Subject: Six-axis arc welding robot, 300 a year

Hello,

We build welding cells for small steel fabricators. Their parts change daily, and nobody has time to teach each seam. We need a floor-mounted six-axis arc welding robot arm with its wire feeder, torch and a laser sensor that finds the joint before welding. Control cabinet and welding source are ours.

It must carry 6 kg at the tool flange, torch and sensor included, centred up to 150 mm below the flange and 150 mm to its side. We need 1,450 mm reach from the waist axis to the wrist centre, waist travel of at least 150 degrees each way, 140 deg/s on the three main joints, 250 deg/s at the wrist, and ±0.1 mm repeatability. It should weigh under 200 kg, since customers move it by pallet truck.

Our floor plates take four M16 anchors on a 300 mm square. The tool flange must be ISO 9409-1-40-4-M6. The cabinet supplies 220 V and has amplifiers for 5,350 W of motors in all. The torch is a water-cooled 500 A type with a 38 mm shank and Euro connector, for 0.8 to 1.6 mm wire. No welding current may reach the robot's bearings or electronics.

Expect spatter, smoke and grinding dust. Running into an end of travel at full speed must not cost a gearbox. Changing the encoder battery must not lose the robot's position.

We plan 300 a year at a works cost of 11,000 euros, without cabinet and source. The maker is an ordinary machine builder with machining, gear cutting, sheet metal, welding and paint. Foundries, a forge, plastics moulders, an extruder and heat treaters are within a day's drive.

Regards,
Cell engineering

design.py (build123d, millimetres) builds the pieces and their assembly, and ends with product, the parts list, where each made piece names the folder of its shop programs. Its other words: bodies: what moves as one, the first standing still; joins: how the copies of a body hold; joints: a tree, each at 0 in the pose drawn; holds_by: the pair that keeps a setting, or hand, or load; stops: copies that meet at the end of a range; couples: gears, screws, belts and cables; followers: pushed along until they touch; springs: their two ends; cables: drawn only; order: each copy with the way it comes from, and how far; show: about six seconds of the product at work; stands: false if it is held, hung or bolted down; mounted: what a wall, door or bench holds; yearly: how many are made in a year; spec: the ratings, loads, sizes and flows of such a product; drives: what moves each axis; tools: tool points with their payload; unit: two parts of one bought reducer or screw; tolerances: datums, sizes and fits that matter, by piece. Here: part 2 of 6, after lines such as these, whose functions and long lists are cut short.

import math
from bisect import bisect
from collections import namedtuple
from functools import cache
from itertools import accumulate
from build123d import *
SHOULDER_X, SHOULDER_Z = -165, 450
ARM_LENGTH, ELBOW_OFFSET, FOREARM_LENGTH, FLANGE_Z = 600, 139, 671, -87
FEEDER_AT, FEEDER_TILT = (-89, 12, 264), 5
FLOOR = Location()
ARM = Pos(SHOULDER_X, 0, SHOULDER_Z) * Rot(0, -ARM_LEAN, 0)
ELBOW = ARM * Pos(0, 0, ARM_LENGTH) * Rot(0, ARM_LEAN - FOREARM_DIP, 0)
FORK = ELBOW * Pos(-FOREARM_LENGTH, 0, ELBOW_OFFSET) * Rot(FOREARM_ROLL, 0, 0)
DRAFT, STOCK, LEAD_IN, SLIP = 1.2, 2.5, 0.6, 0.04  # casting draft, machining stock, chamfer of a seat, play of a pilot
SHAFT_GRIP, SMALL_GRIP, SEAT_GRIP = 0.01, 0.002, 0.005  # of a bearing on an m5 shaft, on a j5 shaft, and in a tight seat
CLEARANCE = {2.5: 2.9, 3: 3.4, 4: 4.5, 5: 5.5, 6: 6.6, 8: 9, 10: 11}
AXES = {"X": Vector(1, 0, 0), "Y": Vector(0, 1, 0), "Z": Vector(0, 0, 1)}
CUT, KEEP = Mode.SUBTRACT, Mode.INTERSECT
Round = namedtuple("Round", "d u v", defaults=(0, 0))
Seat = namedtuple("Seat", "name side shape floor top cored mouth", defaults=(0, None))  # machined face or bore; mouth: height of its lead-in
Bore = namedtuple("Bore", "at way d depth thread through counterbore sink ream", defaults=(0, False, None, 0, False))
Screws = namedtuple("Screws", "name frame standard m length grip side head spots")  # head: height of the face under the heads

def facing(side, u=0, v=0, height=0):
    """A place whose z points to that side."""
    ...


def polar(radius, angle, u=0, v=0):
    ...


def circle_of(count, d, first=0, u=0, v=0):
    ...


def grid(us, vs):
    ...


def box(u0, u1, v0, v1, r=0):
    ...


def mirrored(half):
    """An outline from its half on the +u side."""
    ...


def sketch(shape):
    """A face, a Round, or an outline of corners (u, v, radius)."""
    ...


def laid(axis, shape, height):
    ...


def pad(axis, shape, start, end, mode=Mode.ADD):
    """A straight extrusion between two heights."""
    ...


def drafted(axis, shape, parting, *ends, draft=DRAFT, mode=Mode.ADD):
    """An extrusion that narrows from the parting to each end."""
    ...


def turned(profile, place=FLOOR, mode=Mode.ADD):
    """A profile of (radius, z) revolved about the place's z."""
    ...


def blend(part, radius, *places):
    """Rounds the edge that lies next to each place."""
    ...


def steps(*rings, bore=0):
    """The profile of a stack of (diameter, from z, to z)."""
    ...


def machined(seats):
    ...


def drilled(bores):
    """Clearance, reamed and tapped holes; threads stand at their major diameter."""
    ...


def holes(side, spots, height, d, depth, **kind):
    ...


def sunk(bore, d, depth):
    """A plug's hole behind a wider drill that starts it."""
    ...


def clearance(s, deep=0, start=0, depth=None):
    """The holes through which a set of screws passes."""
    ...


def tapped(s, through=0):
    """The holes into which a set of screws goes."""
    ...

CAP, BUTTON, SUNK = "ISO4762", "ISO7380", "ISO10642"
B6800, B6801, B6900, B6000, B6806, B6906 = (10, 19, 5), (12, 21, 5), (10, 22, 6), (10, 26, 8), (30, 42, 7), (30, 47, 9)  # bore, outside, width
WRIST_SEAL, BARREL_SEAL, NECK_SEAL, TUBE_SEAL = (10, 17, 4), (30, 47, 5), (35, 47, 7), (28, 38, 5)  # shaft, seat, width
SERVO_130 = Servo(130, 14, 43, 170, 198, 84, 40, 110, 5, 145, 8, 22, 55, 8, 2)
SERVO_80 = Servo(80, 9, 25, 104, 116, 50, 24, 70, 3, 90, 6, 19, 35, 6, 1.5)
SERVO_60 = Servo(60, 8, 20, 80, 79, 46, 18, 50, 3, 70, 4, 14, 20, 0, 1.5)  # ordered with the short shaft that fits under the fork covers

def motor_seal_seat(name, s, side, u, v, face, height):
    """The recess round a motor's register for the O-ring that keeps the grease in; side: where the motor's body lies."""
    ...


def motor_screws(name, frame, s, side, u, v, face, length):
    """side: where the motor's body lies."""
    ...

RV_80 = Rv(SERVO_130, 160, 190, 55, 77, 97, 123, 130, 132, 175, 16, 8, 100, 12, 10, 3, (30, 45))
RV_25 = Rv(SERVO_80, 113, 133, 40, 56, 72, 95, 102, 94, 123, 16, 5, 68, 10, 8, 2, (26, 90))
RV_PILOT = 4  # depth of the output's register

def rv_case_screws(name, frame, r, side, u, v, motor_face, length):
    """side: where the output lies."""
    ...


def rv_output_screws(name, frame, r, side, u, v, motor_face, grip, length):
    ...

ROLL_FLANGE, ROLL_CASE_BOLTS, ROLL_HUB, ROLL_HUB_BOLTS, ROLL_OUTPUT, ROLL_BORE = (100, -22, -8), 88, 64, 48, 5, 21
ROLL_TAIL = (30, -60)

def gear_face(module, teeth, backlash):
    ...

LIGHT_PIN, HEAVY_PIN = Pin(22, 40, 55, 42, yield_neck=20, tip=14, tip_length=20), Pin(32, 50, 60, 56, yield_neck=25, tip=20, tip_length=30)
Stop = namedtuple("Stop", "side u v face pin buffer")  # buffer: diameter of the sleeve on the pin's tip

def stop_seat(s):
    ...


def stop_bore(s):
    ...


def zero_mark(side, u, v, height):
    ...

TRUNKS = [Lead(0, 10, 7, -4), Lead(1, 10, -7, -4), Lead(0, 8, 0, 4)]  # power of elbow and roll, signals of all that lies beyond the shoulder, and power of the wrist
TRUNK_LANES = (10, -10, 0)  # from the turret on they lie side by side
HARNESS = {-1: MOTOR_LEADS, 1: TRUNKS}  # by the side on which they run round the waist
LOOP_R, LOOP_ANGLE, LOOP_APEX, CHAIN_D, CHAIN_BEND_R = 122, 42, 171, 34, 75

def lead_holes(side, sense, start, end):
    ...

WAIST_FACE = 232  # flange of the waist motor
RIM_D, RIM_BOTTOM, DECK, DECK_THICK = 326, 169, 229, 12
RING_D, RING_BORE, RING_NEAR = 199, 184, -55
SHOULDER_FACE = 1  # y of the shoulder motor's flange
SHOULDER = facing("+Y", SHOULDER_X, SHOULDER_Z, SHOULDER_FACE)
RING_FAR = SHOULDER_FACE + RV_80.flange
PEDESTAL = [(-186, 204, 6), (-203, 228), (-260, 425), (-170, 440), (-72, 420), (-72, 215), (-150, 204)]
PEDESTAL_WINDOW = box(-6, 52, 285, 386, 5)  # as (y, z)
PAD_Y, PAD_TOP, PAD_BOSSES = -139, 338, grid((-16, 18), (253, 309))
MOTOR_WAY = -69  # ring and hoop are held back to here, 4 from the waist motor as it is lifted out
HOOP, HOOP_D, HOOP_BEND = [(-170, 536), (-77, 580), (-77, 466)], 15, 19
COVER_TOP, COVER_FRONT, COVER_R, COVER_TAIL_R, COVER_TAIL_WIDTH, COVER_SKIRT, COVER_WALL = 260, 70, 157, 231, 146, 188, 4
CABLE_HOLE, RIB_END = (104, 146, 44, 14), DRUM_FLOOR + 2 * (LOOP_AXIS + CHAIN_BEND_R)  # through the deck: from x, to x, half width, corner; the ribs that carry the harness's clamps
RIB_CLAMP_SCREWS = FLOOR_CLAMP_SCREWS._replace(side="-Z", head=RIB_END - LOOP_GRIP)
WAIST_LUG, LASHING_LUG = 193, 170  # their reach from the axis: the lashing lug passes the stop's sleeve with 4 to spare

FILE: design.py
SHOULDER_STOP = Stop("+Y", *polar(130, 273, SHOULDER_X, SHOULDER_Z), RING_FAR + 12, HEAVY_PIN, 60)  # meets the arm's front and the lug on its hub
RING_PAD = box(-160, -139, 535, 552, 2)  # round the grease inlet
WAIST_CASE_SCREWS = rv_case_screws("Waist case screw", FLOOR, RV_80, "-Z", 0, 0, WAIST_FACE, 35)
WAIST_MOTOR_SCREWS = motor_screws("Waist motor screw", FLOOR, SERVO_130, "+Z", 0, 0, WAIST_FACE, 25)
SHOULDER_CASE_SCREWS = rv_case_screws("Shoulder case screw", FLOOR, RV_80, "+Y", SHOULDER_X, SHOULDER_Z, SHOULDER_FACE, 35)
SHOULDER_MOTOR_SCREWS = motor_screws("Shoulder motor screw", FLOOR, SERVO_130, "-Y", SHOULDER_X, SHOULDER_Z, SHOULDER_FACE, 25)
COVER_SCREWS = Screws("Turret cover screw", FLOOR, CAP, 5, 35, 26, "+Z", DECK + 26, grid((86,), (-118, 118)) + grid((132,), (-62, 62)))
CHAMBER_D, MOTOR_WALL = 124, 20  # grease chamber between motor and reducer
# An inlet for each chamber, and a vent that is opened for the first filling only; the waist's lie under the cover
SHOULDER_PORTS = [Bore(Vector(x, 44, z), Vector(SHOULDER_X - x, 0, SHOULDER_Z - z).normalized(), 8, r - 57.5, 12) for r, a in ((RING_D / 2 + 2, 81), (RING_D / 2 - 2, 30)) for x, z in [polar(r, a, SHOULDER_X, SHOULDER_Z)]]
WAIST_PORTS = [Bore(Vector(*polar(84, a), DECK - 5), Vector(*polar(-1, a), -1).normalized(), 8, 37, 12) for a in (-20, 20)]
GREASE_PORTS = SHOULDER_PORTS + WAIST_PORTS
DECK_HOLES = holes("+Z", grid((-20, 24), (-112, 112)), DECK + 3, 6.6, DECK_THICK + 3, through=True)  # drains
PAD_HOLES = holes("-Y", PAD_BOSSES, PAD_Y - 4, 6, 12, thread=9)
TIE_HOLES = holes("-Y", grid((SHOULDER_X + 22,), (SHOULDER_Z + 71, SHOULDER_Z + 80)), SHOULDER_FACE, 4, 11, thread=8) + holes("-X", [(0, 188)], -WAIST_LUG, 4, 11, thread=8)  # for cable ties and a gauge
TURRET_MARKS = zero_mark("-X", 0, 178, -WAIST_LUG) + zero_mark("-X", RING_FAR - 8, SHOULDER_Z, SHOULDER_X - RING_D / 2 + 1)
GREASE_HOLES = [b for ports, depth in ((SHOULDER_PORTS, 3), (WAIST_PORTS, 14)) for port in ports for b in sunk(port, 12, depth)]
# The waist motor stands on a raised pad that is faced all over; round it the deck is sunk, so that the flange's corners lie 3 above the raw casting
WAIST_PAD, WAIST_PAD_CORNER, WAIST_WELL = 68, 40, 190


def waist_pad(grow=0):
    return box(-WAIST_PAD - grow, WAIST_PAD + grow, -WAIST_PAD - grow, WAIST_PAD + grow, WAIST_PAD_CORNER)


def cable_hole(grow=0):
    start, end, half, corner = CABLE_HOLE
    return box(start - grow, end + grow, -half - grow, half + grow, corner + grow)


RIM_SEAT = Seat("underside of the rim", "-Z", (sketch(Round(RIM_D + 10)) - sketch(Round(RIM_D - 30))).face(), RIM_BOTTOM, RIM_BOTTOM - 7)
TURRET_SEATS = [
    Seat("waist flange", "-Z", Round(212), WAIST_FACE - RV_80.flange, WAIST_FACE - RV_80.flange - 6, 150),
    Seat("waist reducer seat", "-Z", Round(RV_80.spigot), WAIST_FACE - RV_80.back + 1, WAIST_FACE - RV_80.flange, CHAMBER_D, WAIST_FACE - RV_80.flange),
    Seat("waist motor register", "-Z", Round(SERVO_130.spigot), WAIST_FACE + 4, WAIST_FACE - MOTOR_WALL - 1, 104),
    Seat("waist motor pad", "+Z", waist_pad(2), WAIST_FACE, WAIST_FACE + 8, 104),
    motor_seal_seat("waist motor seal", SERVO_130, "+Z", 0, 0, WAIST_FACE, 8),
    Seat("seat of the cover", "+Z", box(COVER_FRONT - 1.5, 200, -180, 180), DECK, DECK + 8),
    Seat("way of the harness", "+Z", cable_hole(), DECK - 20, DECK, 36),
    Seat("shoulder flange", "+Y", Round(RING_D + 4, SHOULDER_X, SHOULDER_Z), RING_FAR, RING_FAR + 5, 150),
    Seat("shoulder reducer seat", "+Y", Round(RV_80.spigot, SHOULDER_X, SHOULDER_Z), SHOULDER_FACE + RV_80.back - 1, RING_FAR, CHAMBER_D, RING_FAR),
    Seat("shoulder motor register", "+Y", Round(SERVO_130.spigot, SHOULDER_X, SHOULDER_Z), SHOULDER_FACE - 1, SHOULDER_FACE + MOTOR_WALL + 1, 104),
    stop_seat(SHOULDER_STOP), stop_bore(SHOULDER_STOP),
    Seat("shoulder motor face", "-Y", Round(176, SHOULDER_X, SHOULDER_Z), SHOULDER_FACE, SHOULDER_FACE - 6, 104),
    motor_seal_seat("shoulder motor seal", SERVO_130, "-Y", SHOULDER_X, SHOULDER_Z, SHOULDER_FACE, 6)]
TURRET_HOLES = [*tapped(WAIST_CASE_SCREWS), *tapped(WAIST_MOTOR_SCREWS), *tapped(SHOULDER_CASE_SCREWS), *tapped(SHOULDER_MOTOR_SCREWS), *tapped(COVER_SCREWS, DECK_THICK),
                *DECK_HOLES, *PAD_HOLES, *GREASE_HOLES, *TIE_HOLES, *TURRET_MARKS, *tapped(RIB_CLAMP_SCREWS)]


@cache
def turret_skin():
    lean = math.tan(math.radians(DRAFT)) * 170
    with BuildPart() as skin:
        for side, keep in ((-1, Keep.TOP), (1, Keep.BOTTOM)):
            with BuildPart() as half:
                pad("Z", Round(RIM_D), RIM_BOTTOM - 12, DECK + 12)
                pad("X", [(side * 170, RIM_BOTTOM - STOCK), (side * 170, DECK + 0.5), (-side * 170, DECK + 0.5 + 2 * lean), (-side * 170, RIM_BOTTOM - STOCK - 2 * lean)], -200, 200, KEEP)
                blend(half, 4, (0, side * RIM_D / 2, DECK))
                split(bisect_by=Plane.XZ, keep=keep)
        pad("Z", Round(WAIST_WELL), DECK, DECK + 8, CUT)
        with BuildPart() as pedestal:
            drafted("Y", PEDESTAL, 0, RING_NEAR - 5, RING_FAR - 2)
            front = pedestal.faces().sort_by(Axis.Y)[0].edges().filter_by(GeomType.LINE).sort_by(Axis.X)[0]
            square = front.tangent_at(0).cross(AXES["Y"])
            inward = square * math.copysign(1, square.X)
            split(bisect_by=Plane(front.position_at(0.5) + inward * 18, z_dir=inward + AXES["Y"]))
        drafted("Y", Round(RING_D, SHOULDER_X, SHOULDER_Z), 0, RING_NEAR, RING_FAR + STOCK)
        with BuildPart(mode=CUT) as well:
            turned([(0, RING_NEAR - 10), (RING_BORE / 2 + 1.2, RING_NEAR - 10), (RING_BORE / 2, SHOULDER_FACE - STOCK, 3), (0, SHOULDER_FACE - STOCK)], facing("+Y", SHOULDER_X, SHOULDER_Z))
            pad("Z", [(MOTOR_WAY - 7.5, 0), (MOTOR_WAY - 6.2, RING_NEAR - 10), (0, RING_NEAR - 10), (0, 0)], SHOULDER_Z - 50, SHOULDER_Z + 50, CUT)
        # buttress with the accessory pad
        with BuildPart() as buttress:
            pad("Z", [(-81, -50), (-41, PAD_Y, 5), (42, PAD_Y), (42, PAD_Y + 14), (-38, PAD_Y + 14, 6), (-72, -52), (-72, -50)], DECK - 6, PAD_TOP + 4)
            loft([laid("Y", [(-100, DECK - 10), (back, DECK - 10), (back, top, 18), (-100, top)], y) for y, back, top in ((-45, 40, PAD_TOP + 2), (PAD_Y - 1, 37.6, PAD_TOP - 0.4))], ruled=True, mode=KEEP)
        for x, z in PAD_BOSSES:
            drafted("Y", Round(23, x, z), PAD_Y, PAD_Y - 4, draft=6)
        # lifting hoop, cast on
        with BuildLine(mode=Mode.PRIVATE) as hoop:
            FilletPolyline(*[(x, 0, z) for x, z in HOOP], radius=HOOP_BEND)
        with BuildPart() as eye:
            sweep(Face(Wire.make_circle(HOOP_D / 2, Plane(hoop.line @ 0, z_dir=hoop.line % 0))), hoop.wire())
            pad("Y", Round(RING_BORE + 4, SHOULDER_X, SHOULDER_Z), -20, 20, CUT)
        # waist stop lug, lashing lug and the toe under the arm
        drafted("Y", [(-150, 171), (-WAIST_LUG, 171, 3), (-WAIST_LUG, 194, 4), (-160, 212), (-150, 212)], 0, -14, 14)
        with BuildPart() as lug:
            drafted("Y", mirrored([(14, 171, 4), (14, 202, 12)]), -150, -LASHING_LUG, draft=4)
            fillet(lug.faces().sort_by(Axis.Y)[0].edges(), 1.5)
        drafted("Y", [(-170, 203), (-207, 203, 2), (-199, 222), (-170, 222)], 0, 90)
        blend(skin, 12, (-77, RING_NEAR - 5, 286))
        blend(skin, 8, (-114, RING_NEAR - 5, DECK + 3), (0, PAD_Y, DECK + 1))
        blend(skin, 5, (-109, RING_FAR - 2, DECK + 2))
        blend(skin, 4, (-14, -RIM_D / 2, 188))
        blend(skin, 5, *((-RIM_D / 2, y, 188) for y in (-14, 14)))
        blend(skin, 2.5, *((-WAIST_LUG, y, 183) for y in (-14, 14)))
        blend(skin, 5, (-RIM_D / 2, RING_NEAR - 5, 205))
        blend(skin, 2, *((x - 12, PAD_Y, z) for x, z in PAD_BOSSES))
        blend(skin, 2, (SHOULDER_X, RING_NEAR, SHOULDER_Z + RING_D / 2))
        blend(skin, 6, (-222, -42, 300), (-205, RING_NEAR - 5, 300))
        drafted("Y", RING_PAD, 0, RING_FAR - 2)
        pad("Z", [(MOTOR_WAY, 0), (MOTOR_WAY - lean / 2, 85), (0, 85), (0, -85), (MOTOR_WAY - lean / 2, -85)], SHOULDER_Z - 50, SHOULDER_Z + 50, CUT)
        drafted("Y", Round(HEAVY_PIN.boss, SHOULDER_STOP.u, SHOULDER_STOP.v), RING_FAR - 4, SHOULDER_STOP.face + STOCK)
    return skin.part


@cache
def turret_hub():
    """Under the deck: the hub of the waist reducer."""
    with BuildPart() as hub:
        turned([(0, WAIST_FACE - RV_80.flange - STOCK), (98, WAIST_FACE - RV_80.flange - STOCK), (100, RIM_BOTTOM + 8), (0, RIM_BOTTOM + 8)])
        pad("Z", waist_pad(), DECK, WAIST_FACE + STOCK + 1)
    return hub.part


@cache
def turret_rooms():
    """The hollows under the deck, in the pedestal and in the ring."""
    with BuildPart() as under:
        turned([(0, RIM_BOTTOM - 45), (RIM_D / 2 - 10, RIM_BOTTOM - 45), (RIM_D / 2 - 12, DECK - DECK_THICK, 5), (99.5, DECK - DECK_THICK, 5), (98, WAIST_FACE - RV_80.flange - STOCK),
                (RV_80.spigot / 2 - STOCK, WAIST_FACE - RV_80.flange - STOCK), (RV_80.spigot / 2 - STOCK - 0.5, WAIST_FACE - RV_80.back - 1.5), (CHAMBER_D / 2, WAIST_FACE - RV_80.back - 1.5), (CHAMBER_D / 2 - 1, WAIST_FACE - MOTOR_WALL, 4),
                (52, WAIST_FACE - MOTOR_WALL), (51.5, WAIST_FACE + 30), (0, WAIST_FACE + 30)])
        pad("Z", cable_hole(-STOCK), DECK - 20, DECK + 30)
        for side in HARNESS:
            pad("Z", sketch(box(90, RIM_D / 2, -6, 6)).moved(Rot(0, 0, side * LOOP_ANGLE)), RIB_END, DECK, CUT)
    with BuildPart() as pedestal:
        pad("Y", [(-193, 240, 8), (-243, 410), (-82, 410), (-82, 240, 8)], RING_NEAR + 9, RING_FAR - 12)
        pad("Y", Round(RING_D - 2, SHOULDER_X, SHOULDER_Z), RING_NEAR, RING_FAR, CUT)
        pad("Z", [(-260, -60), (-185, -60), (-260, 15)], 230, 420, CUT)
        x, z, half = SHOULDER_STOP.u, SHOULDER_STOP.v, HEAVY_PIN.boss / 2
        pad("Y", box(x - half, x + half, z - half, z + 70, half - 2), SHOULDER_STOP.face - HEAVY_PIN.seat - 8, RING_FAR, CUT)  # ties the stop's boss to the ring
        with BuildPart() as window:
            pad("X", PEDESTAL_WINDOW, -290, -205)
            pad("Y", Round(RING_D - 2, SHOULDER_X, SHOULDER_Z), RING_NEAR, RING_FAR, CUT)
        pad("X", box(-18, 34, 270, 340, 12), -90, -35)  # core window behind
    with BuildPart() as ring:
        turned([(0, -30), (51.5, -30), (52, MOTOR_WALL), (CHAMBER_D / 2 - 1, MOTOR_WALL, 4), (CHAMBER_D / 2, RV_80.back + 1.5), (RV_80.spigot / 2 - STOCK - 0.5, RV_80.back + 1.5), (RV_80.spigot / 2 - STOCK, RV_80.flange + STOCK), (RV_80.spigot / 2 - 5, RV_80.flange + 35), (0, RV_80.flange + 35)], SHOULDER)
    return under.part, pedestal.part, ring.part


@cache
def make_turret():
    with BuildPart() as turret:
        add([turret_skin(), turret_hub()])
        add(turret_rooms(), mode=CUT)
        machined([*TURRET_SEATS, RIM_SEAT])
        drilled(TURRET_HOLES)
    return turret.part


def make_edge_guard():
    """Rubber grommet that lines the harness's way through the deck: the deck's top on z = 0."""
    with BuildPart() as guard:
        pad("Z", cable_hole(0.2), -DECK_THICK - 4, 0)
        pad("Z", cable_hole(3), 0, 2.5)
        pad("Z", cable_hole(-2.5), -DECK_THICK - 4, 2.5, CUT)
        fillet([edge for end in (0, -1) for edge in guard.faces().sort_by(Axis.Z)[end].inner_wires()[0].edges()], 2)
    return guard.part


# ---------------------------------------------------------------- cable cover on the turret
NOTCH_Y, NOTCH_HEIGHT = 92, 24  # for the harness, in the front wall
TURRET_COVER_SEATS = [Seat("rim", "-Z", Round(RIM_D + 6), DECK, DECK - 5)]
TAIL_SCREWS = Screws("Cover tail screw", FLOOR, BUTTON, 4, 6, 0, "+Z", COVER_TOP, grid((208,), (-60, 60)))  # they close the holes for a hose guide
TURRET_COVER_HOLES = clearance(COVER_SCREWS, COVER_TOP - COVER_SCREWS.head) + tapped(TAIL_SCREWS, COVER_WALL)

def turret_cover_plan(inset):
    """The fan over the deck and the tail that overhangs it."""
    r, tail, half, front = COVER_R - inset, COVER_TAIL_R - inset, COVER_TAIL_WIDTH / 2 - inset, COVER_FRONT + inset
    with BuildSketch(mode=Mode.PRIVATE) as plan:
        with BuildLine():
            corner, root, tip = (front, math.sqrt(r * r - front ** 2)), (math.sqrt(r * r - half ** 2), half), (math.sqrt(tail ** 2 - half ** 2), half)
            Line((front, 0), corner)
            RadiusArc(corner, root, r)
            Line(root, tip)
            RadiusArc(tip, (tail, 0), tail)
            mirror(about=Plane.XZ)
        make_face()
        fillet([v for v in plan.vertices() if abs(v.Y) > 1], 7)
    return plan.sketch.face()


@cache
def turret_cover_form():
    with BuildPart() as form:
        drafted("Z", turret_cover_plan(0), COVER_SKIRT, COVER_TOP)
        fillet(form.faces().sort_by(Axis.Z)[-1].edges(), 2)
    return form.part


@cache
def turret_cover_casting():
    with BuildPart() as cover:
        add(turret_cover_form())
        with BuildPart(mode=CUT) as room:
            drafted("Z", turret_cover_plan(COVER_WALL), COVER_SKIRT, COVER_TOP - COVER_WALL)
            for x, y in COVER_SCREWS.spots:
                out = math.copysign(1, y)
                drafted("Z", box(x - (26 if x < 100 else 9), x + (9 if x < 100 else 20), y - 9 * out, y + 30 * out, 8), COVER_TOP, COVER_SKIRT, mode=CUT)
        drafted("Z", Round(RIM_D + 10), COVER_SKIRT, DECK - STOCK, mode=CUT)
        for y in (-NOTCH_Y, NOTCH_Y):
            pad("X", [(y - 17, DECK - 5), (y + 17, DECK - 5), (y + 16, DECK + NOTCH_HEIGHT, 6), (y - 16, DECK + NOTCH_HEIGHT, 6)], COVER_FRONT - 1, COVER_FRONT + COVER_WALL + 3, CUT)
    return cover.part


@cache
def make_turret_cover():
    with BuildPart() as cover:
        add(turret_cover_casting())
        machined(TURRET_COVER_SEATS)
        drilled(TURRET_COVER_HOLES)
    return cover.part


def make_deck_grommet(side):
    """Split grommet at the turning end of the waist loop; the cover squeezes it onto the deck."""
    half = NOTCH_HEIGHT / 2
    with BuildPart() as grommet:
        pad("Z", mirrored([(19, -half), (19, half + 3, 8)]), -1.4, 0.6)
        pad("Z", mirrored([(17.4, -half), (16.5, half + 1.5, 6)]), 0.6, 8)
        lead_holes(side, 1, -1.4, 8)
    return grommet.part


# ================================================================ lower arm
ARM_NEAR, ARM_PARTING, ARM_FAR, ARM_WALL = 97, 150, 163, 8
ARM_HALF = (68, 50)  # at the shoulder and at the elbow
ARM_BOX = (116, 470)  # the deep part between the reducers
ARM_WINDOWS, ARM_WINDOW = (220, 398), (56, 78)
ELBOW_FACE = 24  # y of the elbow motor's flange
ELBOW_DRIVE = facing("+Y", 0, 0, ELBOW_FACE)
Hub = namedtuple("Hub", "z d near rv recess screws cap_screws")
SHOULDER_HUB, ELBOW_HUB = (Hub(z, d, face + rv.output - RV_PILOT, rv, recess, rv_output_screws(f"{name} output screw", ARM, rv, "+Y", 0, z, face, grip, length),
                               Screws(f"{name} cap screw", ARM, BUTTON, 4, 10, 2, "+Y", ARM_FAR + 4, circle_of(4, (d + recess) / 2, 45, 0, z)))
                           for name, z, d, face, rv, recess, grip, length in (("Shoulder", 0, 148, SHOULDER_FACE, RV_80, 122, 17, 35), ("Elbow", ARM_LENGTH, 118, ELBOW_FACE, RV_25, 90, 20, 35)))
ARM_SLOTS, ARM_SLOT = (175, 425), (36, 70)  # for the harness, on the far side
CLIP_AXIS, CLIP_BOLTS, CLIP_GRIP = 8, (-24, 24), 14  # height of the trunks in their clamps
STOP_LUG = [(55, -7), (90, -7, 6), (129, 25, 4), (121, 36, 6), (55, 48)]  # on the back of the hub: its slope meets the shoulder's stop with the same leverage as the arm's front
CLIP_SCREWS = Screws("Harness clamp screw", ARM, CAP, 5, 25, CLIP_GRIP, "+Y", ARM_FAR + CLIP_GRIP, grid(CLIP_BOLTS, (112, 490)))
ARM_SEATS = [seat for h in (SHOULDER_HUB, ELBOW_HUB) for seat in (
    Seat("hub face", "-Y", Round(h.d + 12, 0, h.z), h.near, h.near - 5, 30),
    Seat("register of the reducer", "-Y", Round(h.rv.hub, 0, h.z), h.near + RV_PILOT, h.near, 30, h.near),
    Seat("seat of the cap", "+Y", Round(h.d + 12, 0, h.z), ARM_FAR + 2, ARM_FAR + 7, h.recess - 4),
    Seat("seat of the screw heads", "+Y", Round(h.recess - 4, 0, h.z), h.screws.head, h.screws.head + 6, 30))]
CLIP_HOLES = [b._replace(depth=37 if b.at.Z < ARM_BOX[0] else 18) for b in tapped(CLIP_SCREWS)]  # drilled through, for clamping the casting
HUB_DRAINS = [b for h in (SHOULDER_HUB, ELBOW_HUB) for b in holes("+Y", [polar(*h.rv.drain, 0, h.z)], h.screws.head, 8, h.screws.grip, thread=h.screws.grip, through=True)]  # under the caps
HUB_HOLES = [b for h in (SHOULDER_HUB, ELBOW_HUB) for b in clearance(h.screws) + tapped(h.cap_screws)] + HUB_DRAINS
ARM_SMALL_HOLES = [*zero_mark("-X", 138, 0, -SHOULDER_HUB.d / 2), *zero_mark("+X", 135, ARM_LENGTH, ELBOW_HUB.d / 2),
                   *holes("-X", [(136, 90)], -65.5, 5, 8, thread=6), *holes("-Y", [(-50, ARM_BOX[0] + 5.5)], ARM_NEAR - 3, 4, 11, thread=8)]  # the last two for cable ties


def arm_half(z):
    return ARM_HALF[0] + (ARM_HALF[1] - ARM_HALF[0]) * z / ARM_LENGTH


ARM_PAD = (-arm_half(400) - 14, 138, 416)


def arm_section(z, inset=0):
    half, near, far = arm_half(z) - inset, ARM_NEAR + inset, ARM_FAR - inset
    return laid("Z", mirrored([(half - 12, near, 5), (half - 0.9, near + 14, 5), (half, ARM_PARTING - inset), (half - 0.3, far, 4)]), z)


@cache
def arm_skin():
    with BuildPart() as skin:
        loft([arm_section(0), arm_section(ARM_LENGTH)], ruled=True)
        pad("X", [(90, -5), (SHOULDER_HUB.near + 1, -5), (SHOULDER_HUB.near + 1, ARM_BOX[0] - 1, 6), (90, ARM_BOX[0])], -90, 90, CUT)
        pad("X", [(90, ARM_LENGTH + 5), (ELBOW_HUB.near + 1, ARM_LENGTH + 5), (ELBOW_HUB.near + 1, ARM_BOX[1] + 1, 6), (90, ARM_BOX[1])], -90, 90, CUT)
        for h in (SHOULDER_HUB, ELBOW_HUB):
            drafted("Y", Round(h.d, 0, h.z), ARM_PARTING, h.near - STOCK, ARM_FAR + 2 + STOCK)
            turned([(0, 20), (h.recess / 2 + 1, 20), (h.recess / 2, h.screws.head + STOCK - ARM_FAR, 2), (16, h.screws.head + STOCK - ARM_FAR), (15.5, ARM_PARTING - ARM_FAR - 1), (17, -50), (0, -50)], facing("+Y", 0, h.z, ARM_FAR), CUT)
        for z0, z1 in ((SHOULDER_HUB.d / 2 + 6, ARM_BOX[0] - 8), (ARM_BOX[1] + 7, ARM_LENGTH - ELBOW_HUB.d / 2 - 6)):
            for side in (-1, 1):
                drafted("Y", box(side * 5, side * (arm_half(z1) - 10), z0, z1, 7), SHOULDER_HUB.near - 15, ARM_PARTING - 3, draft=2, mode=CUT)
                blend(skin, 3, (side * 25, ARM_PARTING - 3, z0))
        drafted("Y", box(-58, 62, ARM_BOX[0] + 1, ARM_BOX[0] + 10, 3), ARM_NEAR + 16, ARM_NEAR - 3)
        drafted("Y", [(-50, 382), (ARM_PAD[0], 390, 4), (ARM_PAD[0], 442, 4), (-50, 448)], ARM_PARTING, ARM_NEAR + 18, ARM_FAR - 1)
        drafted("Y", box(48, arm_half(470) + 8, 452, 466, 3), ARM_PARTING, ARM_NEAR + 8, ARM_FAR - 6)
        drafted("Y", box(31, 40, ARM_BOX[0] - 37, ARM_BOX[0] + 2, 3), ARM_PARTING - 2, ARM_NEAR + 16)  # rib under the lip
        with BuildPart() as lug:
            drafted("Y", STOP_LUG, ARM_PARTING, SHOULDER_HUB.near + 1, ARM_FAR - 3)
            pad("Y", Round(SHOULDER_HUB.d - 10), ARM_NEAR, ARM_FAR, CUT)
    return skin.part


@cache
def arm_room():
    with BuildPart() as room:
        loft([arm_section(ARM_BOX[0] + 12, ARM_WALL), arm_section(ARM_BOX[1] - ARM_WALL, ARM_WALL)], ruled=True)
        pad("Z", [(18, ARM_FAR), (19, ARM_FAR - 24, 2), (25, ARM_FAR - 24, 2), (26, ARM_FAR)], *ARM_BOX, CUT)  # rib
        for z in ARM_WINDOWS:
            drafted("Y", box(-ARM_WINDOW[0] / 2, ARM_WINDOW[0] / 2, z - ARM_WINDOW[1] / 2, z + ARM_WINDOW[1] / 2, 17), ARM_NEAR + ARM_WALL + 2, ARM_NEAR - 30)
        for z in ARM_SLOTS:
            drafted("Y", box(-ARM_SLOT[0] / 2 - 2, ARM_SLOT[0] / 2 - 2, z - ARM_SLOT[1] / 2, z + ARM_SLOT[1] / 2, 12), ARM_PARTING, ARM_FAR + 30)
    return room.part


@cache
def make_lower_arm():
    with BuildPart() as arm:
        add(arm_skin())
        add(arm_room(), mode=CUT)
        machined(ARM_SEATS)
        drilled(HUB_HOLES + CLIP_HOLES + ARM_SMALL_HOLES)
    return arm.part


def hub_cap(h):
    with BuildPart() as cap:
        pad("Y", Round(h.d - 2, 0, h.z), ARM_FAR + 2, ARM_FAR + 4)
        drilled(clearance(h.cap_screws))
    return cap.part


def make_shoulder_cap():
    return hub_cap(SHOULDER_HUB)


def make_elbow_cap():
    return hub_cap(ELBOW_HUB)


@cache
def make_harness_clamp():
    """Split plastic clamp for the three trunks, which run along y."""
    with BuildPart() as clamp:
        pad("Z", box(-31, 31, -8, 8, 3), 0, CLIP_GRIP)
        pad("Y", box(-17, 17, 0, 18, 3), -8, 8)
        for lead, lane in zip(TRUNKS, TRUNK_LANES):
            pad("Y", Round(lead.d, lane, CLIP_AXIS), -8, 8, CUT)
        drilled(holes("+Z", grid(CLIP_BOLTS, (0,)), CLIP_GRIP, CLEARANCE[5], CLIP_GRIP, through=True))
    return clamp.part


# ================================================================ elbow
SEAM_X, WALL_FRONT, WALL_BACK, GEAR_FACE, GEAR_PLATE = -329, -104, -88, -38, 12
SIDE_INNER, SIDE_OUTER = 54, 66
CUP_D, CUP_BORE, CUP_NEAR = 138, 112, -10
CUP_FAR = ELBOW_FACE + RV_25.flange
NECK_WEB_BORE = 42  # the front wall closes the gear case against the neck
NECK = [(60, SEAM_X - STOCK), (60, SEAM_X + 3), (64, SEAM_X + 40, 150), (65, WALL_FRONT + 1)]  # radius, x
NECK_BLEND = [(0, WALL_FRONT - 26), (64, WALL_FRONT - 26), (66, WALL_FRONT - 10, 20), (80, WALL_FRONT + 1), (80, WALL_FRONT + 4), (0, WALL_FRONT + 4)]
FRONT_WALL = [(-98, 24, 8), (0, 22), (SIDE_OUTER, 23.5), (SIDE_OUTER, 180, 20), (34, 208, 30), (-36, 208, 30), (-100, 150, 20)]  # as (y, z)
HOOD_NEAR, HOOD_BULGE, HOOD_WALL, HOOD_CREASE = -115, -142, 4, 8
HOOD_FACET = Plane((-24, -64, 182), z_dir=(0.07, 0.87, -1))  # falls away from a crease across the sloping top
ROLL = facing("-X", 0, ELBOW_OFFSET, SEAM_X)
GEAR_MODULE, PINION_TEETH, WHEEL_TEETH, GEAR_BACKLASH, GEAR_WIDTH = 1.5, 30, 50, 0.1, 10
ROLL_MOTOR_ANGLE = 210
ROLL_MOTOR_AT = polar(GEAR_MODULE * (PINION_TEETH + WHEEL_TEETH) / 2, ROLL_MOTOR_ANGLE, 0, ELBOW_OFFSET)
ROLL_MOTOR = facing("-X", *ROLL_MOTOR_AT, GEAR_FACE + GEAR_PLATE)
GEAR_CASE = [(48, 96, 8), (48, 186, 22), (-38, 186, 20), (-90, 137, 16), (-90, 71, 10), (-14, 71, 6)]  # as (y, z)
GEAR_PLATE_SCREWS = Screws("Gear plate screw", ELBOW, CAP, 5, 25, GEAR_PLATE, "+X", GEAR_FACE + GEAR_PLATE, [(37, 172), (39, 104), (-45, 166), (-8, 85)])
GEAR_DOWELS = [(-57, 152), (16, 92)]
ROLL_MOTOR_SCREWS = motor_screws("Roll motor screw", ELBOW, SERVO_60, "+X", *ROLL_MOTOR_AT, GEAR_FACE + GEAR_PLATE, 16)
ROLL_CASE_SCREWS = Screws("Roll case screw", ELBOW, CAP, 5, 25, ROLL_FLANGE[2] - ROLL_FLANGE[1], "-X", SEAM_X - ROLL_FLANGE[2], circle_of(8, ROLL_CASE_BOLTS, 22.5, 0, ELBOW_OFFSET))
ELBOW_CASE_SCREWS = rv_case_screws("Elbow case screw", ELBOW, RV_25, "+Y", 0, 0, ELBOW_FACE, 30)
ELBOW_MOTOR_SCREWS = motor_screws("Elbow motor screw", ELBOW, SERVO_80, "-Y", 0, 0, ELBOW_FACE, 20)
HOOD_SCREWS = Screws("Elbow cover screw", ELBOW, CAP, 5, 20, SIDE_OUTER - SIDE_INNER, "+Y", SIDE_OUTER, [(74, 170), (70, 70)])
HOOD_LUG = -92
HOOD_SIDE_SCREW = Screws("Elbow cover side screw", ELBOW, CAP, 5, 25, 16, "-Y", HOOD_LUG - 16, [(-70, 55)])
HOOD_TOP_SCREW = Screws("Elbow cover top screw", ELBOW, CAP, 6, 55, 45, "-Y", SIDE_INNER - 45, [(-2, 181)])
STAND_SHEET, STAND_DROP = 5, 14
STAND_BOLTS = grid((22, 112), (-105, -140))  # in the feeder's frame, as (x, z)
STAND_SCREWS = Screws("Stand screw", ELBOW, CAP, 8, 16, STAND_SHEET, "+Y", SIDE_OUTER + STAND_SHEET, [((p := (Pos(*FEEDER_AT) * Rot(0, FEEDER_TILT, 0) * Pos(x, 0, z)).position).X, p.Z) for x, z in STAND_BOLTS])
# The trunks enter the far wall, and their plugs with them; outside they lie in the gap between wall and arm
TRUNK_PORT = Round(34, 45, 88)
HARNESS_SOCKET_AT, SOCKET_AXES, SOCKET_HALF = (16, 126), (33, 13), 14  # inside that wall: power and signals of the wrist
HARNESS_SCREWS = Screws("Harness socket screw", ELBOW, CAP, 4, 12, 4, "-Y", SIDE_INNER - 4, circle_of(2, 40, 0, *HARNESS_SOCKET_AT))
ELBOW_STOP = Stop("+Y", *polar(84, 127), CUP_FAR, HEAVY_PIN, 45)  # between the two ends of the arm's sweep
CHIN_ANGLE = -104
CHIN = Pos(-100, -22, 16) * Rot(0, CHIN_ANGLE, 0)  # its z stands on the pad under the neck
CHIN_SCREWS = Screws("Chin plate screw", ELBOW * CHIN, BUTTON, 4, 12, 5, "+Z", 5, grid((-18, 18), (-45, 45)))
CHIN_CAPS, CHIN_CAP_M, CHIN_NEAR = grid((0,), (-20, 20)), 4, -82  # tapped holes for a hose holder
CHIN_SEAT = Seat("pad of the chin plate", "+Z", box(-50, 38, -80, 98), 0, 5)
CHIN_HOLES = [b._replace(at=(CHIN * Pos(b.at)).position, way=-Plane(CHIN).z_dir) for b in tapped(CHIN_SCREWS)]
NECK_PLUG = Bore(Vector(SEAM_X + 36, *polar(62, 155, 0, ELBOW_OFFSET)), Vector(0, *polar(-1, 155)), 6, 27, 10)
CUP_PLUGS = [Bore(Vector(x, 51, z), -Vector(x, 0, z).normalized(), 6, 31, 10) for x, z in (polar(CUP_D / 2 - 3, a) for a in (-90, -55))]  # grease inlet, and vent for the first filling
ELBOW_MARKS = zero_mark("+X", CUP_FAR - 7, 0, CUP_D / 2 - 1) + zero_mark("+Z", SEAM_X + 6, 0, ELBOW_OFFSET + 60.5) + zero_mark("-Y", SEAM_X + 6, ELBOW_OFFSET, -60.5)
ELBOW_PORTS = [b for port in (NECK_PLUG, *CUP_PLUGS) for b in sunk(port, 9, 3)]
GEAR_SEAT = [(-110, 69, 10), (-12, 69, 10), (52, 94.5, 10), (52, 210, 10), (-110, 210, 10)]
ELBOW_SEATS = [
    Seat("end of the neck", "-X", Round(132, 0, ELBOW_OFFSET), SEAM_X, SEAM_X - 5, 90),
    Seat("roll reducer seat", "-X", Round(ROLL_FLANGE[0], 0, ELBOW_OFFSET), SEAM_X - ROLL_FLANGE[1], SEAM_X, 72, SEAM_X),
    Seat("face of the gear case", "+X", GEAR_SEAT, GEAR_FACE, GEAR_FACE + 5),
    Seat("seat of the neck seal", "+X", Round(NECK_SEAL[1], 0, ELBOW_OFFSET), WALL_BACK - NECK_SEAL[2], WALL_BACK + 1, NECK_WEB_BORE, WALL_BACK),
    Seat("elbow flange", "+Y", Round(150), CUP_FAR, CUP_FAR + 5, 104),
    Seat("elbow reducer seat", "+Y", Round(RV_25.spigot), ELBOW_FACE + RV_25.back - 1, CUP_FAR, 76, CUP_FAR),
    Seat("elbow motor register", "+Y", Round(SERVO_80.spigot), ELBOW_FACE - 1, ELBOW_FACE + 18, 64),
    stop_seat(ELBOW_STOP), stop_bore(ELBOW_STOP),
    Seat("pad of the stand", "+Y", box(-125, 110, 96, 225), SIDE_OUTER, SIDE_OUTER + 5),
    Seat("way of the trunks", "+Y", TRUNK_PORT, SIDE_INNER - 1, SIDE_OUTER + STOCK),
    Seat("lug of the cover", "-Y", box(WALL_BACK, -40, 25, 95), HOOD_LUG, HOOD_LUG - 5),
    Seat("elbow motor face", "-Y", Round(CUP_BORE - 4), ELBOW_FACE, ELBOW_FACE - 6, 64),
    motor_seal_seat("elbow motor seal", SERVO_80, "-Y", 0, 0, ELBOW_FACE, 2)]
ELBOW_HOLES = [*tapped(ROLL_CASE_SCREWS), *tapped(GEAR_PLATE_SCREWS), *holes("+X", GEAR_DOWELS, GEAR_FACE, 5, 11, ream=True), *tapped(ELBOW_CASE_SCREWS), *tapped(ELBOW_MOTOR_SCREWS),
               *tapped(STAND_SCREWS)[:2], *tapped(STAND_SCREWS, SIDE_OUTER - SIDE_INNER)[2:], *clearance(HOOD_SCREWS), *tapped(HOOD_SIDE_SCREW), *tapped(HOOD_TOP_SCREW, SIDE_OUTER - SIDE_INNER), *CHIN_HOLES, *ELBOW_PORTS,
               *tapped(HARNESS_SCREWS, SIDE_OUTER - SIDE_INNER)]


def hood_outline(inset=0):
    front = WALL_BACK + 0.5 + inset
    return [(front, 200 - inset), (front, 22 + 0.2 * inset), (-45 + 0.6 * inset, -64 + inset, 56 - inset), (75 - inset, -64 + inset, 62 - inset), (87 - inset, 185 - inset, 10 - inset)]


@cache
def elbow_skin():
    with BuildPart() as skin:
        turned([(0, SEAM_X - STOCK), *NECK, (0, WALL_FRONT + 1)], facing("+X", 0, ELBOW_OFFSET))
        with BuildPart() as flare:
            turned(NECK_BLEND, facing("+X", 0, ELBOW_OFFSET))
            pad("X", FRONT_WALL, SEAM_X, WALL_BACK, KEEP)
        with BuildPart() as wall:
            pad("X", FRONT_WALL, WALL_FRONT, WALL_BACK)
            blend(wall, 3, (WALL_FRONT, -99, 90))
        x, z = HOOD_SIDE_SCREW.spots[0]
        drafted("Y", box(WALL_FRONT + 1, WALL_BACK - 0.5, z - 5, z + 5, 3), -95, -104, draft=8)  # boss on the wall's edge
        pad("X", GEAR_CASE, WALL_BACK, GEAR_FACE + STOCK)
        pad("X", box(40, SIDE_INNER + 1, 98, 170), WALL_BACK, GEAR_FACE - 2)
        drafted("Y", Round(CUP_D), 0, CUP_NEAR, CUP_FAR + STOCK)
        pad("Y", [(WALL_BACK - 2, 200), (WALL_BACK - 2, 26), (-60, -20), (74, -8), (87, 185, 10)], SIDE_INNER, SIDE_OUTER)
        pad("Y", box(-87, 60, 100, 175, 8), SIDE_OUTER, SIDE_OUTER + STOCK)
        pad("Y", [(WALL_BACK - 1, 46), (-61, 46, 8), (-61, 73), (WALL_BACK - 1, 73)], HOOD_LUG - STOCK, -30)
        # chin under the neck
        top, bottom = ((p.X, p.Z) for p in ((CHIN * Pos(x, 0, STOCK)).position for x in (32, -30)))
        drafted("Y", [(-112, 84), (*top, 5), (*bottom, 8), (-52, -40), (-40, 76), (WALL_BACK, 76)], 0, CUP_NEAR + 1, SIDE_INNER + 2)
        drafted("Y", [(-112, 84), (*top, 5), (*bottom, 8), (-71, -17), (WALL_BACK - 0.5, 20), (WALL_BACK - 0.5, 76)], 0, -34)
        drafted("Y", [(WALL_FRONT + 1, 60), (*top, 5), (*bottom, 8), (-71, -17), (WALL_BACK - 0.5, 20), (WALL_BACK - 0.5, 60)], 0, CHIN_NEAR)
        pad("Y", [(-95, 66, 6), (-83, 10, 3), (-72, 10, 3), (-39, 58), (-39, 66)], CUP_NEAR + 10, SIDE_INNER - 6, CUT)  # cored behind the chin
        with BuildPart() as boss:
            pad("Y", Round(HEAVY_PIN.boss, ELBOW_STOP.u, ELBOW_STOP.v), ELBOW_STOP.face - HEAVY_PIN.seat - 8, ELBOW_STOP.face + STOCK)
            pad("X", GEAR_SEAT, GEAR_FACE + STOCK, 0, CUT)
    return skin.part


@cache
def elbow_rooms():
    """The bore of the neck with the gear case, and the cup of the elbow drive."""
    seat = SEAM_X - ROLL_FLANGE[1]
    with BuildPart() as neck:
        turned([(0, SEAM_X - 40), (47.5, SEAM_X - 40), (47.5, seat - STOCK), (37, seat - STOCK), (37, seat + 25), (56, seat + 38, 6), (58, WALL_FRONT - 16, 6), (42, WALL_FRONT, 6),
                (NECK_WEB_BORE / 2, WALL_FRONT), (NECK_WEB_BORE / 2, WALL_BACK), (42, WALL_BACK, 3), (42, GEAR_FACE + 30), (0, GEAR_FACE + 30)], facing("+X", 0, ELBOW_OFFSET))
        pad("X", Round(60, *ROLL_MOTOR_AT), WALL_BACK, GEAR_FACE + 30)
    with BuildPart() as cup:
        turned([(0, -70), (CUP_BORE / 2 + 1, -70), (CUP_BORE / 2, -STOCK, 2), (32, -STOCK), (32, 17), (39, 17, 3), (39, RV_25.back + 1.5), (RV_25.spigot / 2 - STOCK, RV_25.back + 1.5), (RV_25.spigot / 2 - STOCK, RV_25.flange + STOCK), (RV_25.spigot / 2 - 4, RV_25.flange + 30), (0, RV_25.flange + 30)], ELBOW_DRIVE)
    return neck.part, cup.part


@cache
def make_elbow_housing():
    with BuildPart() as housing:
        add(elbow_skin())
        add(elbow_rooms(), mode=CUT)
        machined(ELBOW_SEATS)
        extrude(laid("Z", CHIN_SEAT.shape, CHIN_SEAT.floor).moved(CHIN), CHIN_SEAT.top, dir=Plane(CHIN).z_dir, mode=CUT)
        drilled(ELBOW_HOLES + ELBOW_MARKS)
    return housing.part


@cache
def make_elbow_grommet():
    """Split grommet for the three trunks: the wall's outside on z = 0."""
    wall = SIDE_OUTER - SIDE_INNER
    with BuildPart() as grommet:
        turned(steps((TRUNK_PORT.d + 3, -wall - 2, -wall), (TRUNK_PORT.d + 0.4, -wall, 0), (TRUNK_PORT.d + 4, 0, 2)))
        for lead, lane in zip(TRUNKS, TRUNK_LANES):
            pad("Z", Round(lead.d, 0, lane), -wall - 2, 2, CUT)
    return grommet.part


@cache
def make_harness_socket():
    """Two keyed crimp connectors, mated, on one foot; the leads leave along y."""
    with BuildPart() as socket:
        pad("Z", box(-26, 26, -8, 8, 3), 0, HARNESS_SCREWS.grip)
        pad("Z", box(-11, 11, -SOCKET_HALF, SOCKET_HALF, 2), 0, SOCKET_AXES[0] + 11)
        for z, side in grid(SOCKET_AXES, (-1, 1)):
            pad("Y", Round(17, 0, z), side * SOCKET_HALF, side * (SOCKET_HALF - 3), CUT)
        drilled(holes("+Z", [(x - HARNESS_SOCKET_AT[0], 0) for x, _ in HARNESS_SCREWS.spots], HARNESS_SCREWS.grip, CLEARANCE[4], HARNESS_SCREWS.grip, through=True))
    return socket.part


def hood_form(inset):
    outline, rim, side = hood_outline(inset), SIDE_INNER + STOCK + inset, HOOD_NEAR + inset
    with BuildPart(mode=Mode.PRIVATE) as form:
        drafted("Y", outline, rim, HOOD_NEAR - 2)
        with BuildPart(mode=KEEP) as slope:
            drafted("Y", [corner[:2] for corner in outline], rim, HOOD_NEAR - 2)
            pad("X", [(90, -90), (90, 230), (side + 101, 230 - 1.4 * inset), (side, 134 - 0.4 * inset, 14 - inset), (side, -90)], -120, 120, KEEP)
            blend(slope, HOOD_CREASE - inset, (35, -59, 187))
        with BuildPart(mode=KEEP) as facet:
            drafted("Y", [corner[:2] for corner in outline], rim, HOOD_NEAR - 2)
            split(bisect_by=HOOD_FACET.offset(inset))
            blend(facet, HOOD_CREASE - inset, (-60, -46, 195))
        pad("Z", [(-130, 1.4 * inset - 62), (-130, 90), (120, 90), (120, -160), (1.4 * inset - 32, -160)], -100, 240, KEEP)  # chamfer of the front edge
        blend(form, 3, (-84, -108, 81))
        root = [(-38 + inset, 46 - inset, 50 - inset), (-38 + inset, -58 + inset, 50 - inset), (69 - inset, -58 + inset, 52 - inset), (74 - inset, 46 - inset, 6)]
        crown = [(-14 + inset, 25 - inset, 31 - inset), (-14 + inset, -42 + inset, 31 - inset), (61 - inset, -42 + inset, 33 - inset), (64 - inset, 25 - inset, 5)]
        with BuildPart() as bulge:
            loft([laid("Y", root, side), laid("Y", crown, HOOD_BULGE + inset)], ruled=True)
            fillet(bulge.faces().sort_by(Axis.Y)[0].edges(), 4)
        blend(form, 2, (39, side, 46))
    return form.part


HOOD_SEATS = [Seat("rim", "+Y", box(-130, 130, -110, 240), SIDE_INNER, SIDE_INNER + 6)]
HOOD_HOLES = tapped(HOOD_SCREWS) + clearance(HOOD_SIDE_SCREW, HOOD_SIDE_SCREW.head - HOOD_NEAR) + clearance(HOOD_TOP_SCREW, 82)


@cache
def hood_casting():
    with BuildPart() as hood:
        add(hood_form(0))
        x, z = HOOD_SIDE_SCREW.spots[0]
        drafted("Y", box(x - 13.5, x, z - 5, z + 5, 3), -104, HOOD_NEAR + 0.5, draft=3)  # rib across the chamfer, in line with the housing's boss
        add(hood_form(HOOD_WALL), mode=CUT)
        with BuildPart() as bosses:
            for x, z in HOOD_SCREWS.spots:
                drafted("Y", [(x - 10, z - 10, 9), (x + 24, z - 10), (x + 24, z + 10), (x - 10, z + 10, 9)], HOOD_NEAR, SIDE_INNER + STOCK)
            drafted("Y", Round(19, *HOOD_SIDE_SCREW.spots[0]), HOOD_NEAR, HOOD_LUG, draft=3)
            x, z = HOOD_TOP_SCREW.spots[0]
            drafted("Y", box(x - 10.5, x + 10.5, z - 10.5, z + 24, 9), -75, SIDE_INNER + STOCK, draft=1)
            add(hood_form(HOOD_WALL / 2), mode=KEEP)
        # clearance for the gear case, the cup and the chin
        pad("X", [(60, 26), (60, 195), (-41, 191), (-94, 143), (-94, 29)], -100, -76, CUT)
        pad("Y", Round(CUP_D + 3), CUP_NEAR - 1, SIDE_INNER + 10, CUT)
        pad("Y", [(-120, 80), (-38, 80), (0, 0), polar(120, -33), (-120, -70)], CUP_NEAR - 1, SIDE_INNER + 10, CUT)
    return hood.part


@cache
def make_elbow_cover():
    with BuildPart() as hood:
        add(hood_casting())
        machined(HOOD_SEATS)
        drilled(HOOD_HOLES)
    return hood.part


# ---------------------------------------------------------------- roll drive inside the elbow
TUBE_D, TUBE_BORE, TUBE_SEAT, TUBE_KEY = NECK_SEAL[0], 23, B6806[0] + SHAFT_GRIP, (6, 2)  # key: width, depth in the tube
GEAR_PLATE_Z = SEAM_X - GEAR_FACE  # from here on z runs forward from the seam
WHEEL_Z = (GEAR_PLATE_Z + 3, GEAR_PLATE_Z + 3 + GEAR_WIDTH)
TUBE_END, TUBE_STEP, TUBE_RACE = GEAR_PLATE_Z - GEAR_PLATE, GEAR_PLATE_Z - B6806[2], (WHEEL_Z[1] + 3, SEAM_X - WALL_FRONT)  # a lip seal runs on the ground race, another between step and end
TUBE_PROFILE = [(TUBE_BORE / 2, TUBE_END), (TUBE_SEAL[0] / 2 - LEAD_IN, TUBE_END), (TUBE_SEAL[0] / 2, TUBE_END + 1.8), (TUBE_SEAL[0] / 2, TUBE_STEP), (TUBE_SEAT / 2 - 0.4, TUBE_STEP), (TUBE_SEAT / 2, TUBE_STEP + LEAD_IN),
                (TUBE_SEAT / 2, WHEEL_Z[1]), (TUBE_D / 2 - 1, WHEEL_Z[1]), (TUBE_D / 2, TUBE_RACE[0]), (TUBE_D / 2, -70), (22, -65), (22, -46),
                (ROLL_TAIL[0] / 2 + 0.5, -46), (ROLL_TAIL[0] / 2 + 0.01, -46.5), (ROLL_TAIL[0] / 2 + 0.01, ROLL_TAIL[1]), (TUBE_BORE / 2, ROLL_TAIL[1])]
TUBE_HARD = (TUBE_END, SEAM_X - WALL_BACK + NECK_SEAL[2])  # hardened from the rear end to the neck seal's back, for the two lips
TUBE_SCREW_Z = -53
TUBE_HOLES = holes("+X", [(0, TUBE_SCREW_Z)], 22, 6, 8, thread=8, through=True)
KEY_Z = (GEAR_PLATE_Z + 0.5, WHEEL_Z[1] - 0.5)
TUBE_KEYWAY = box(-TUBE_KEY[0] / 2, TUBE_KEY[0] / 2, *KEY_Z, TUBE_KEY[0] / 2 - 0.01)
WHEEL_KEYWAY = (TUBE_KEY[0] + 0.03, B6806[0] / 2 + 2.3)  # width, reach from the axis
WHEEL_BORE = TUBE_SEAT + 0.01
WHEEL_COLLAR = 33.6  # the largest abutment of the bearing's inner ring; the keyway runs out through it
WHEEL_PROFILE = steps((WHEEL_COLLAR, GEAR_PLATE_Z, WHEEL_Z[0]), (GEAR_MODULE * (WHEEL_TEETH + 2), *WHEEL_Z), bore=WHEEL_BORE)
PINION_Z = (GEAR_PLATE + 3, GEAR_PLATE + 3 + GEAR_WIDTH)  # from the motor's flange
PINION_PROFILE = steps((25, 4, PINION_Z[0]), (GEAR_MODULE * (PINION_TEETH + 2), *PINION_Z), bore=SERVO_60.shaft + 0.02)
PINION_SCREW_Z = 9
PINION_HOLES = holes("+X", [(0, PINION_SCREW_Z)], PINION_PROFILE[1][0], 4, 7, thread=7, through=True)
# The guard tube turns with the fork: a flange on the fork holds its front end, a bush in the gear plate its rear. Both cover its edge with a rounded mouth.
GEAR_BOSS, GEAR_BOSS_END, TUBE_SEAL_BACK = 42, GEAR_FACE + GEAR_PLATE + 6, GEAR_FACE + B6806[2] + 0.8 + TUBE_SEAL[2]  # on the plate's back, round seal and bush
GUARD_D, GUARD_WALL, GUARD_Z, GUARD_MOUTH = 20, 1.5, (SEAM_X - GEAR_BOSS_END - 2.5, 24), 16.6

GUARD_PROFILE = [(GUARD_D / 2 - GUARD_WALL, GUARD_Z[0]), (GUARD_D / 2 - LEAD_IN, GUARD_Z[0]), (GUARD_D / 2, GUARD_Z[0] + LEAD_IN), (GUARD_D / 2, GUARD_Z[1]), (GUARD_D / 2 - GUARD_WALL, GUARD_Z[1])]
GUARD_BUSH, GUARD_WEB, BUSH_END = 26, 3, 8  # the boss's end on z = 0
BUSH_PROFILE = [(12, -GUARD_WEB - 1), (15, -GUARD_WEB - 1), (15, -GUARD_WEB), (GUARD_BUSH / 2 + 0.04, -GUARD_WEB), (GUARD_BUSH / 2 + 0.04, BUSH_END - 0.5), (GUARD_BUSH / 2 - 0.4, BUSH_END),
                (GUARD_MOUTH / 2, BUSH_END, 3.5), (GUARD_MOUTH / 2, 3), (GUARD_D / 2 + 0.1, 3), (GUARD_D / 2 + 0.1, -1)]
# The wrist's leads are torsion cables, laid untwisted at the middle of the roll's range. They lie loose and greased from a clamp at the back of the elbow to a clamp at the front of the fork.
LEAD_CLAMP_THICK, LEAD_CLAMP_BOLTS, LEAD_SPACER = 10, grid((0,), (-25, 25)), 65
SPACER_STUD, SPACER_HOLE = 6, holes("+Z", [(0, 0)], LEAD_SPACER, 3, 12, thread=10)
WRIST_LEADS = list(zip((5, 5, 4, 4, 5), circle_of(5, 9.4)))  # power of twist and bend, the two encoders, and the seam sensor
ELBOW_CLAMP_X = GEAR_FACE + GEAR_PLATE + LEAD_SPACER
ELBOW_CLAMP_SCREWS = Screws("Elbow clamp screw", ELBOW, CAP, 3, LEAD_CLAMP_THICK + SPACER_STUD, LEAD_CLAMP_THICK, "+X", ELBOW_CLAMP_X + LEAD_CLAMP_THICK, [(y, ELBOW_OFFSET + z) for y, z in LEAD_CLAMP_BOLTS])
# The gear case is shut by a lip seal on the tube at each end of the case, the motor's O-ring and liquid gasket under the plate, and is half filled with fluid grease through one plug while the other lets the air out.
GEAR_PLUGS = holes("+X", [polar(33, a, 0, ELBOW_OFFSET) for a in (90, -65)], GEAR_FACE + GEAR_PLATE, 6, GEAR_PLATE, thread=GEAR_PLATE, through=True)
GEAR_PLATE_HOLES = [*clearance(GEAR_PLATE_SCREWS), *holes("+X", GEAR_DOWELS, GEAR_FACE + GEAR_PLATE, 5, GEAR_PLATE, through=True, ream=True), *tapped(ROLL_MOTOR_SCREWS, GEAR_PLATE)]
GEAR_BACK_HOLES = GEAR_PLUGS + holes("+X", ELBOW_CLAMP_SCREWS.spots, GEAR_FACE + GEAR_PLATE, ELBOW_CLAMP_SCREWS.m, SPACER_STUD + 3, thread=SPACER_STUD + 1)
GEAR_PLATE_SEATS = [Seat("bearing seat", "-X", Round(B6806[1] + 0.02, 0, ELBOW_OFFSET), GEAR_FACE + B6806[2] + 0.3, GEAR_FACE, 0, GEAR_FACE),  # a sliding fit: the bearing is pressed onto the tube first
                    Seat("motor register", "-X", Round(SERVO_60.spigot, *ROLL_MOTOR_AT), GEAR_FACE + GEAR_PLATE, GEAR_FACE, 0, GEAR_FACE),
                    Seat("seat of the seal", "-X", Round(TUBE_SEAL[1], 0, ELBOW_OFFSET), TUBE_SEAL_BACK, GEAR_FACE, 0, GEAR_FACE + B6806[2] + 0.3),
                    Seat("room of the bush's flange", "-X", Round(33, 0, ELBOW_OFFSET), GEAR_BOSS_END - GUARD_WEB, GEAR_FACE),
                    Seat("seat of the bush", "-X", Round(GUARD_BUSH, 0, ELBOW_OFFSET), GEAR_BOSS_END, GEAR_FACE),
                    motor_seal_seat("roll motor seal", SERVO_60, "+X", *ROLL_MOTOR_AT, GEAR_FACE + GEAR_PLATE, 1.5)]


@cache
def make_roll_tube():
    with BuildPart() as tube:
        turned(TUBE_PROFILE)
        pad("X", TUBE_KEYWAY, TUBE_SEAT / 2 - TUBE_KEY[1], TUBE_D, CUT)
        drilled(TUBE_HOLES)
    return tube.part


def make_wheel_key():
    with BuildPart() as key:
        pad("X", TUBE_KEYWAY, TUBE_SEAT / 2 - TUBE_KEY[1], TUBE_SEAT / 2 + 2)
    return key.part


@cache
def make_roll_wheel():
    with BuildPart() as wheel:
        pad("Z", gear_face(GEAR_MODULE, WHEEL_TEETH, GEAR_BACKLASH), *WHEEL_Z)
        pad("Z", Round(2 * WHEEL_PROFILE[1][0]), GEAR_PLATE_Z, WHEEL_Z[0])
        pad("Z", Round(WHEEL_BORE), GEAR_PLATE_Z, WHEEL_Z[1], CUT)
        pad("Z", box(0, WHEEL_KEYWAY[1], -WHEEL_KEYWAY[0] / 2, WHEEL_KEYWAY[0] / 2), GEAR_PLATE_Z, WHEEL_Z[1], CUT)
    return wheel.part


@cache
def make_roll_pinion():
    with BuildPart() as pinion:
        pad("Z", gear_face(GEAR_MODULE, PINION_TEETH, GEAR_BACKLASH), *PINION_Z)
        pad("Z", Round(2 * PINION_PROFILE[1][0]), PINION_PROFILE[1][1], PINION_Z[0])
        pad("Z", Round(2 * PINION_PROFILE[0][0]), 0, PINION_Z[1], CUT)
        drilled(PINION_HOLES)
    return pinion.part


@cache
def make_guard_tube():
    with BuildPart() as tube:
        turned(GUARD_PROFILE)
    return tube.part


@cache
def make_guard_bush():
    with BuildPart() as bush:
        turned(BUSH_PROFILE)
    return bush.part


@cache
def make_gear_plate():
    with BuildPart() as plate:
        pad("X", GEAR_CASE, GEAR_FACE, GEAR_FACE + GEAR_PLATE)
        pad("X", Round(GEAR_BOSS, 0, ELBOW_OFFSET), GEAR_FACE + GEAR_PLATE, GEAR_BOSS_END)
        machined(GEAR_PLATE_SEATS)
        drilled(GEAR_PLATE_HOLES + GEAR_BACK_HOLES)
    return plate.part


@cache
def make_lead_clamp():
    """Split frame with a rubber insert for the wrist's five leads, which run along z."""
    with BuildPart() as clamp:
        pad("Z", box(-10, 10, -29, 29, 6), 0, LEAD_CLAMP_THICK)
        for d, at in WRIST_LEADS:
            pad("Z", Round(d, *at), 0, LEAD_CLAMP_THICK, CUT)
        drilled(holes("+Z", LEAD_CLAMP_BOLTS, LEAD_CLAMP_THICK, CLEARANCE[3], LEAD_CLAMP_THICK, through=True))
    return clamp.part


@cache
def make_lead_spacer():
    """Hexagon standoff: its stud goes into the gear plate, below z = 0."""
    with BuildPart() as spacer:
        with BuildSketch():
            RegularPolygon(5.5 / 2, 6, major_radius=False)
        extrude(amount=LEAD_SPACER)
        pad("Z", Round(ELBOW_CLAMP_SCREWS.m), -SPACER_STUD, 0)
        drilled(SPACER_HOLE)
    return spacer.part


CHIN_PLATE_HOLES = holes("+Z", CHIN_CAPS, CHIN_SCREWS.grip, CHIN_CAP_M, CHIN_SCREWS.grip, thread=CHIN_SCREWS.grip, through=True)


@cache
def make_chin_plate():
    with BuildPart() as plate:
        pad("Z", box(-26, 26, -54, 54, 4), 0, CHIN_SCREWS.grip)
        drilled(clearance(CHIN_SCREWS) + CHIN_PLATE_HOLES)
    return plate.part


# ================================================================ forearm
FORK_END = FOREARM_LENGTH + SEAM_X - 1
SLOT_END, SLOT_HALF, FORK_SIDE, FORK_ROOM, FORK_WALL, FORK_COVER_END, FORK_COVER_WALL = 84, 39, 47, 37, 8, 298, 3.5
# x, half width, half height, fullness
FORK_ROWS = [(-42, 52, 5, 4.5), (-39, 57, 16, 4.5), (-30, 62, 30, 4.5), (-15, 65, 40, 4.5), (0, 67, 45, 4.5), (50, 72, 55, 4.5), (110, 76, 62, 4.4), (170, 77, 64, 4.2),
             (220, 75, 63, 3.9), (262, 68, 59, 3.3), (292, 61, 56, 2.5), (316, 58, 57, 2.05), (FORK_END + 4, 60, 60, 2)]
FORK_WINDOW = box(96, 276, -33, 33, 7)  # for the motors, under the covers
FORK_PORT = 60  # for the driver, in the end of the slot
BEND_SPAN, TWIST_SPAN = 130, 230  # from the bend axis to the motors
MOTOR_PLATE, HOLDER_FLANGE = 4, 3
FORK_COVER_SPOTS = [(-31, 0)] + [(x, side * z) for x, z in ((46, 43), (163, 48), (268, 40)) for side in (-1, 1)]
FORK_COVER_SCREWS = [Screws("Fork cover screw", FORK, CAP, 4, 12, 5, side, sign * (FORK_SIDE + 5), FORK_COVER_SPOTS) for side, sign in (("+Y", 1), ("-Y", -1))]
FORK_BACK, GUARD_FLANGE, GUARD_PILOT = FORK_END - RV_PILOT - 11, (58, 4), 36  # inner face of the rear wall, and the steel flange on it
ROLL_OUTPUT_SCREWS = Screws("Roll output screw", FORK, CAP, 5, 25, FORK_END - RV_PILOT - FORK_BACK + GUARD_FLANGE[1], "-X", FORK_BACK - GUARD_FLANGE[1], circle_of(8, ROLL_HUB_BOLTS, 22.5))
# The front clamp of the wrist's leads stands askew on a pad on the floor, under the bend motor, and is screwed from below
FORK_CLAMP_PAD, FORK_CLAMP_HALF, FORK_CLAMP_AXIS, FORK_CLAMP_BOLTS = Pos(110, -10, -51) * Rot(0, 0, 40), 16, 9, grid((-11.5, 11.5), (0,))
FORK_CLAMP_HOLES = holes("-Z", FORK_CLAMP_BOLTS, 0, 3, 8, thread=6)
FORK_CLAMP_SCREWS = Screws("Fork clamp screw", FORK, CAP, 3, 10, 5, "-Z", FORK_CLAMP_PAD.position.Z - 5, [((p := (FORK_CLAMP_PAD * Pos(*at)).position).X, p.Y) for at in FORK_CLAMP_BOLTS])
PLATE_SPOTS = grid((-14, 14), (-39, 39))
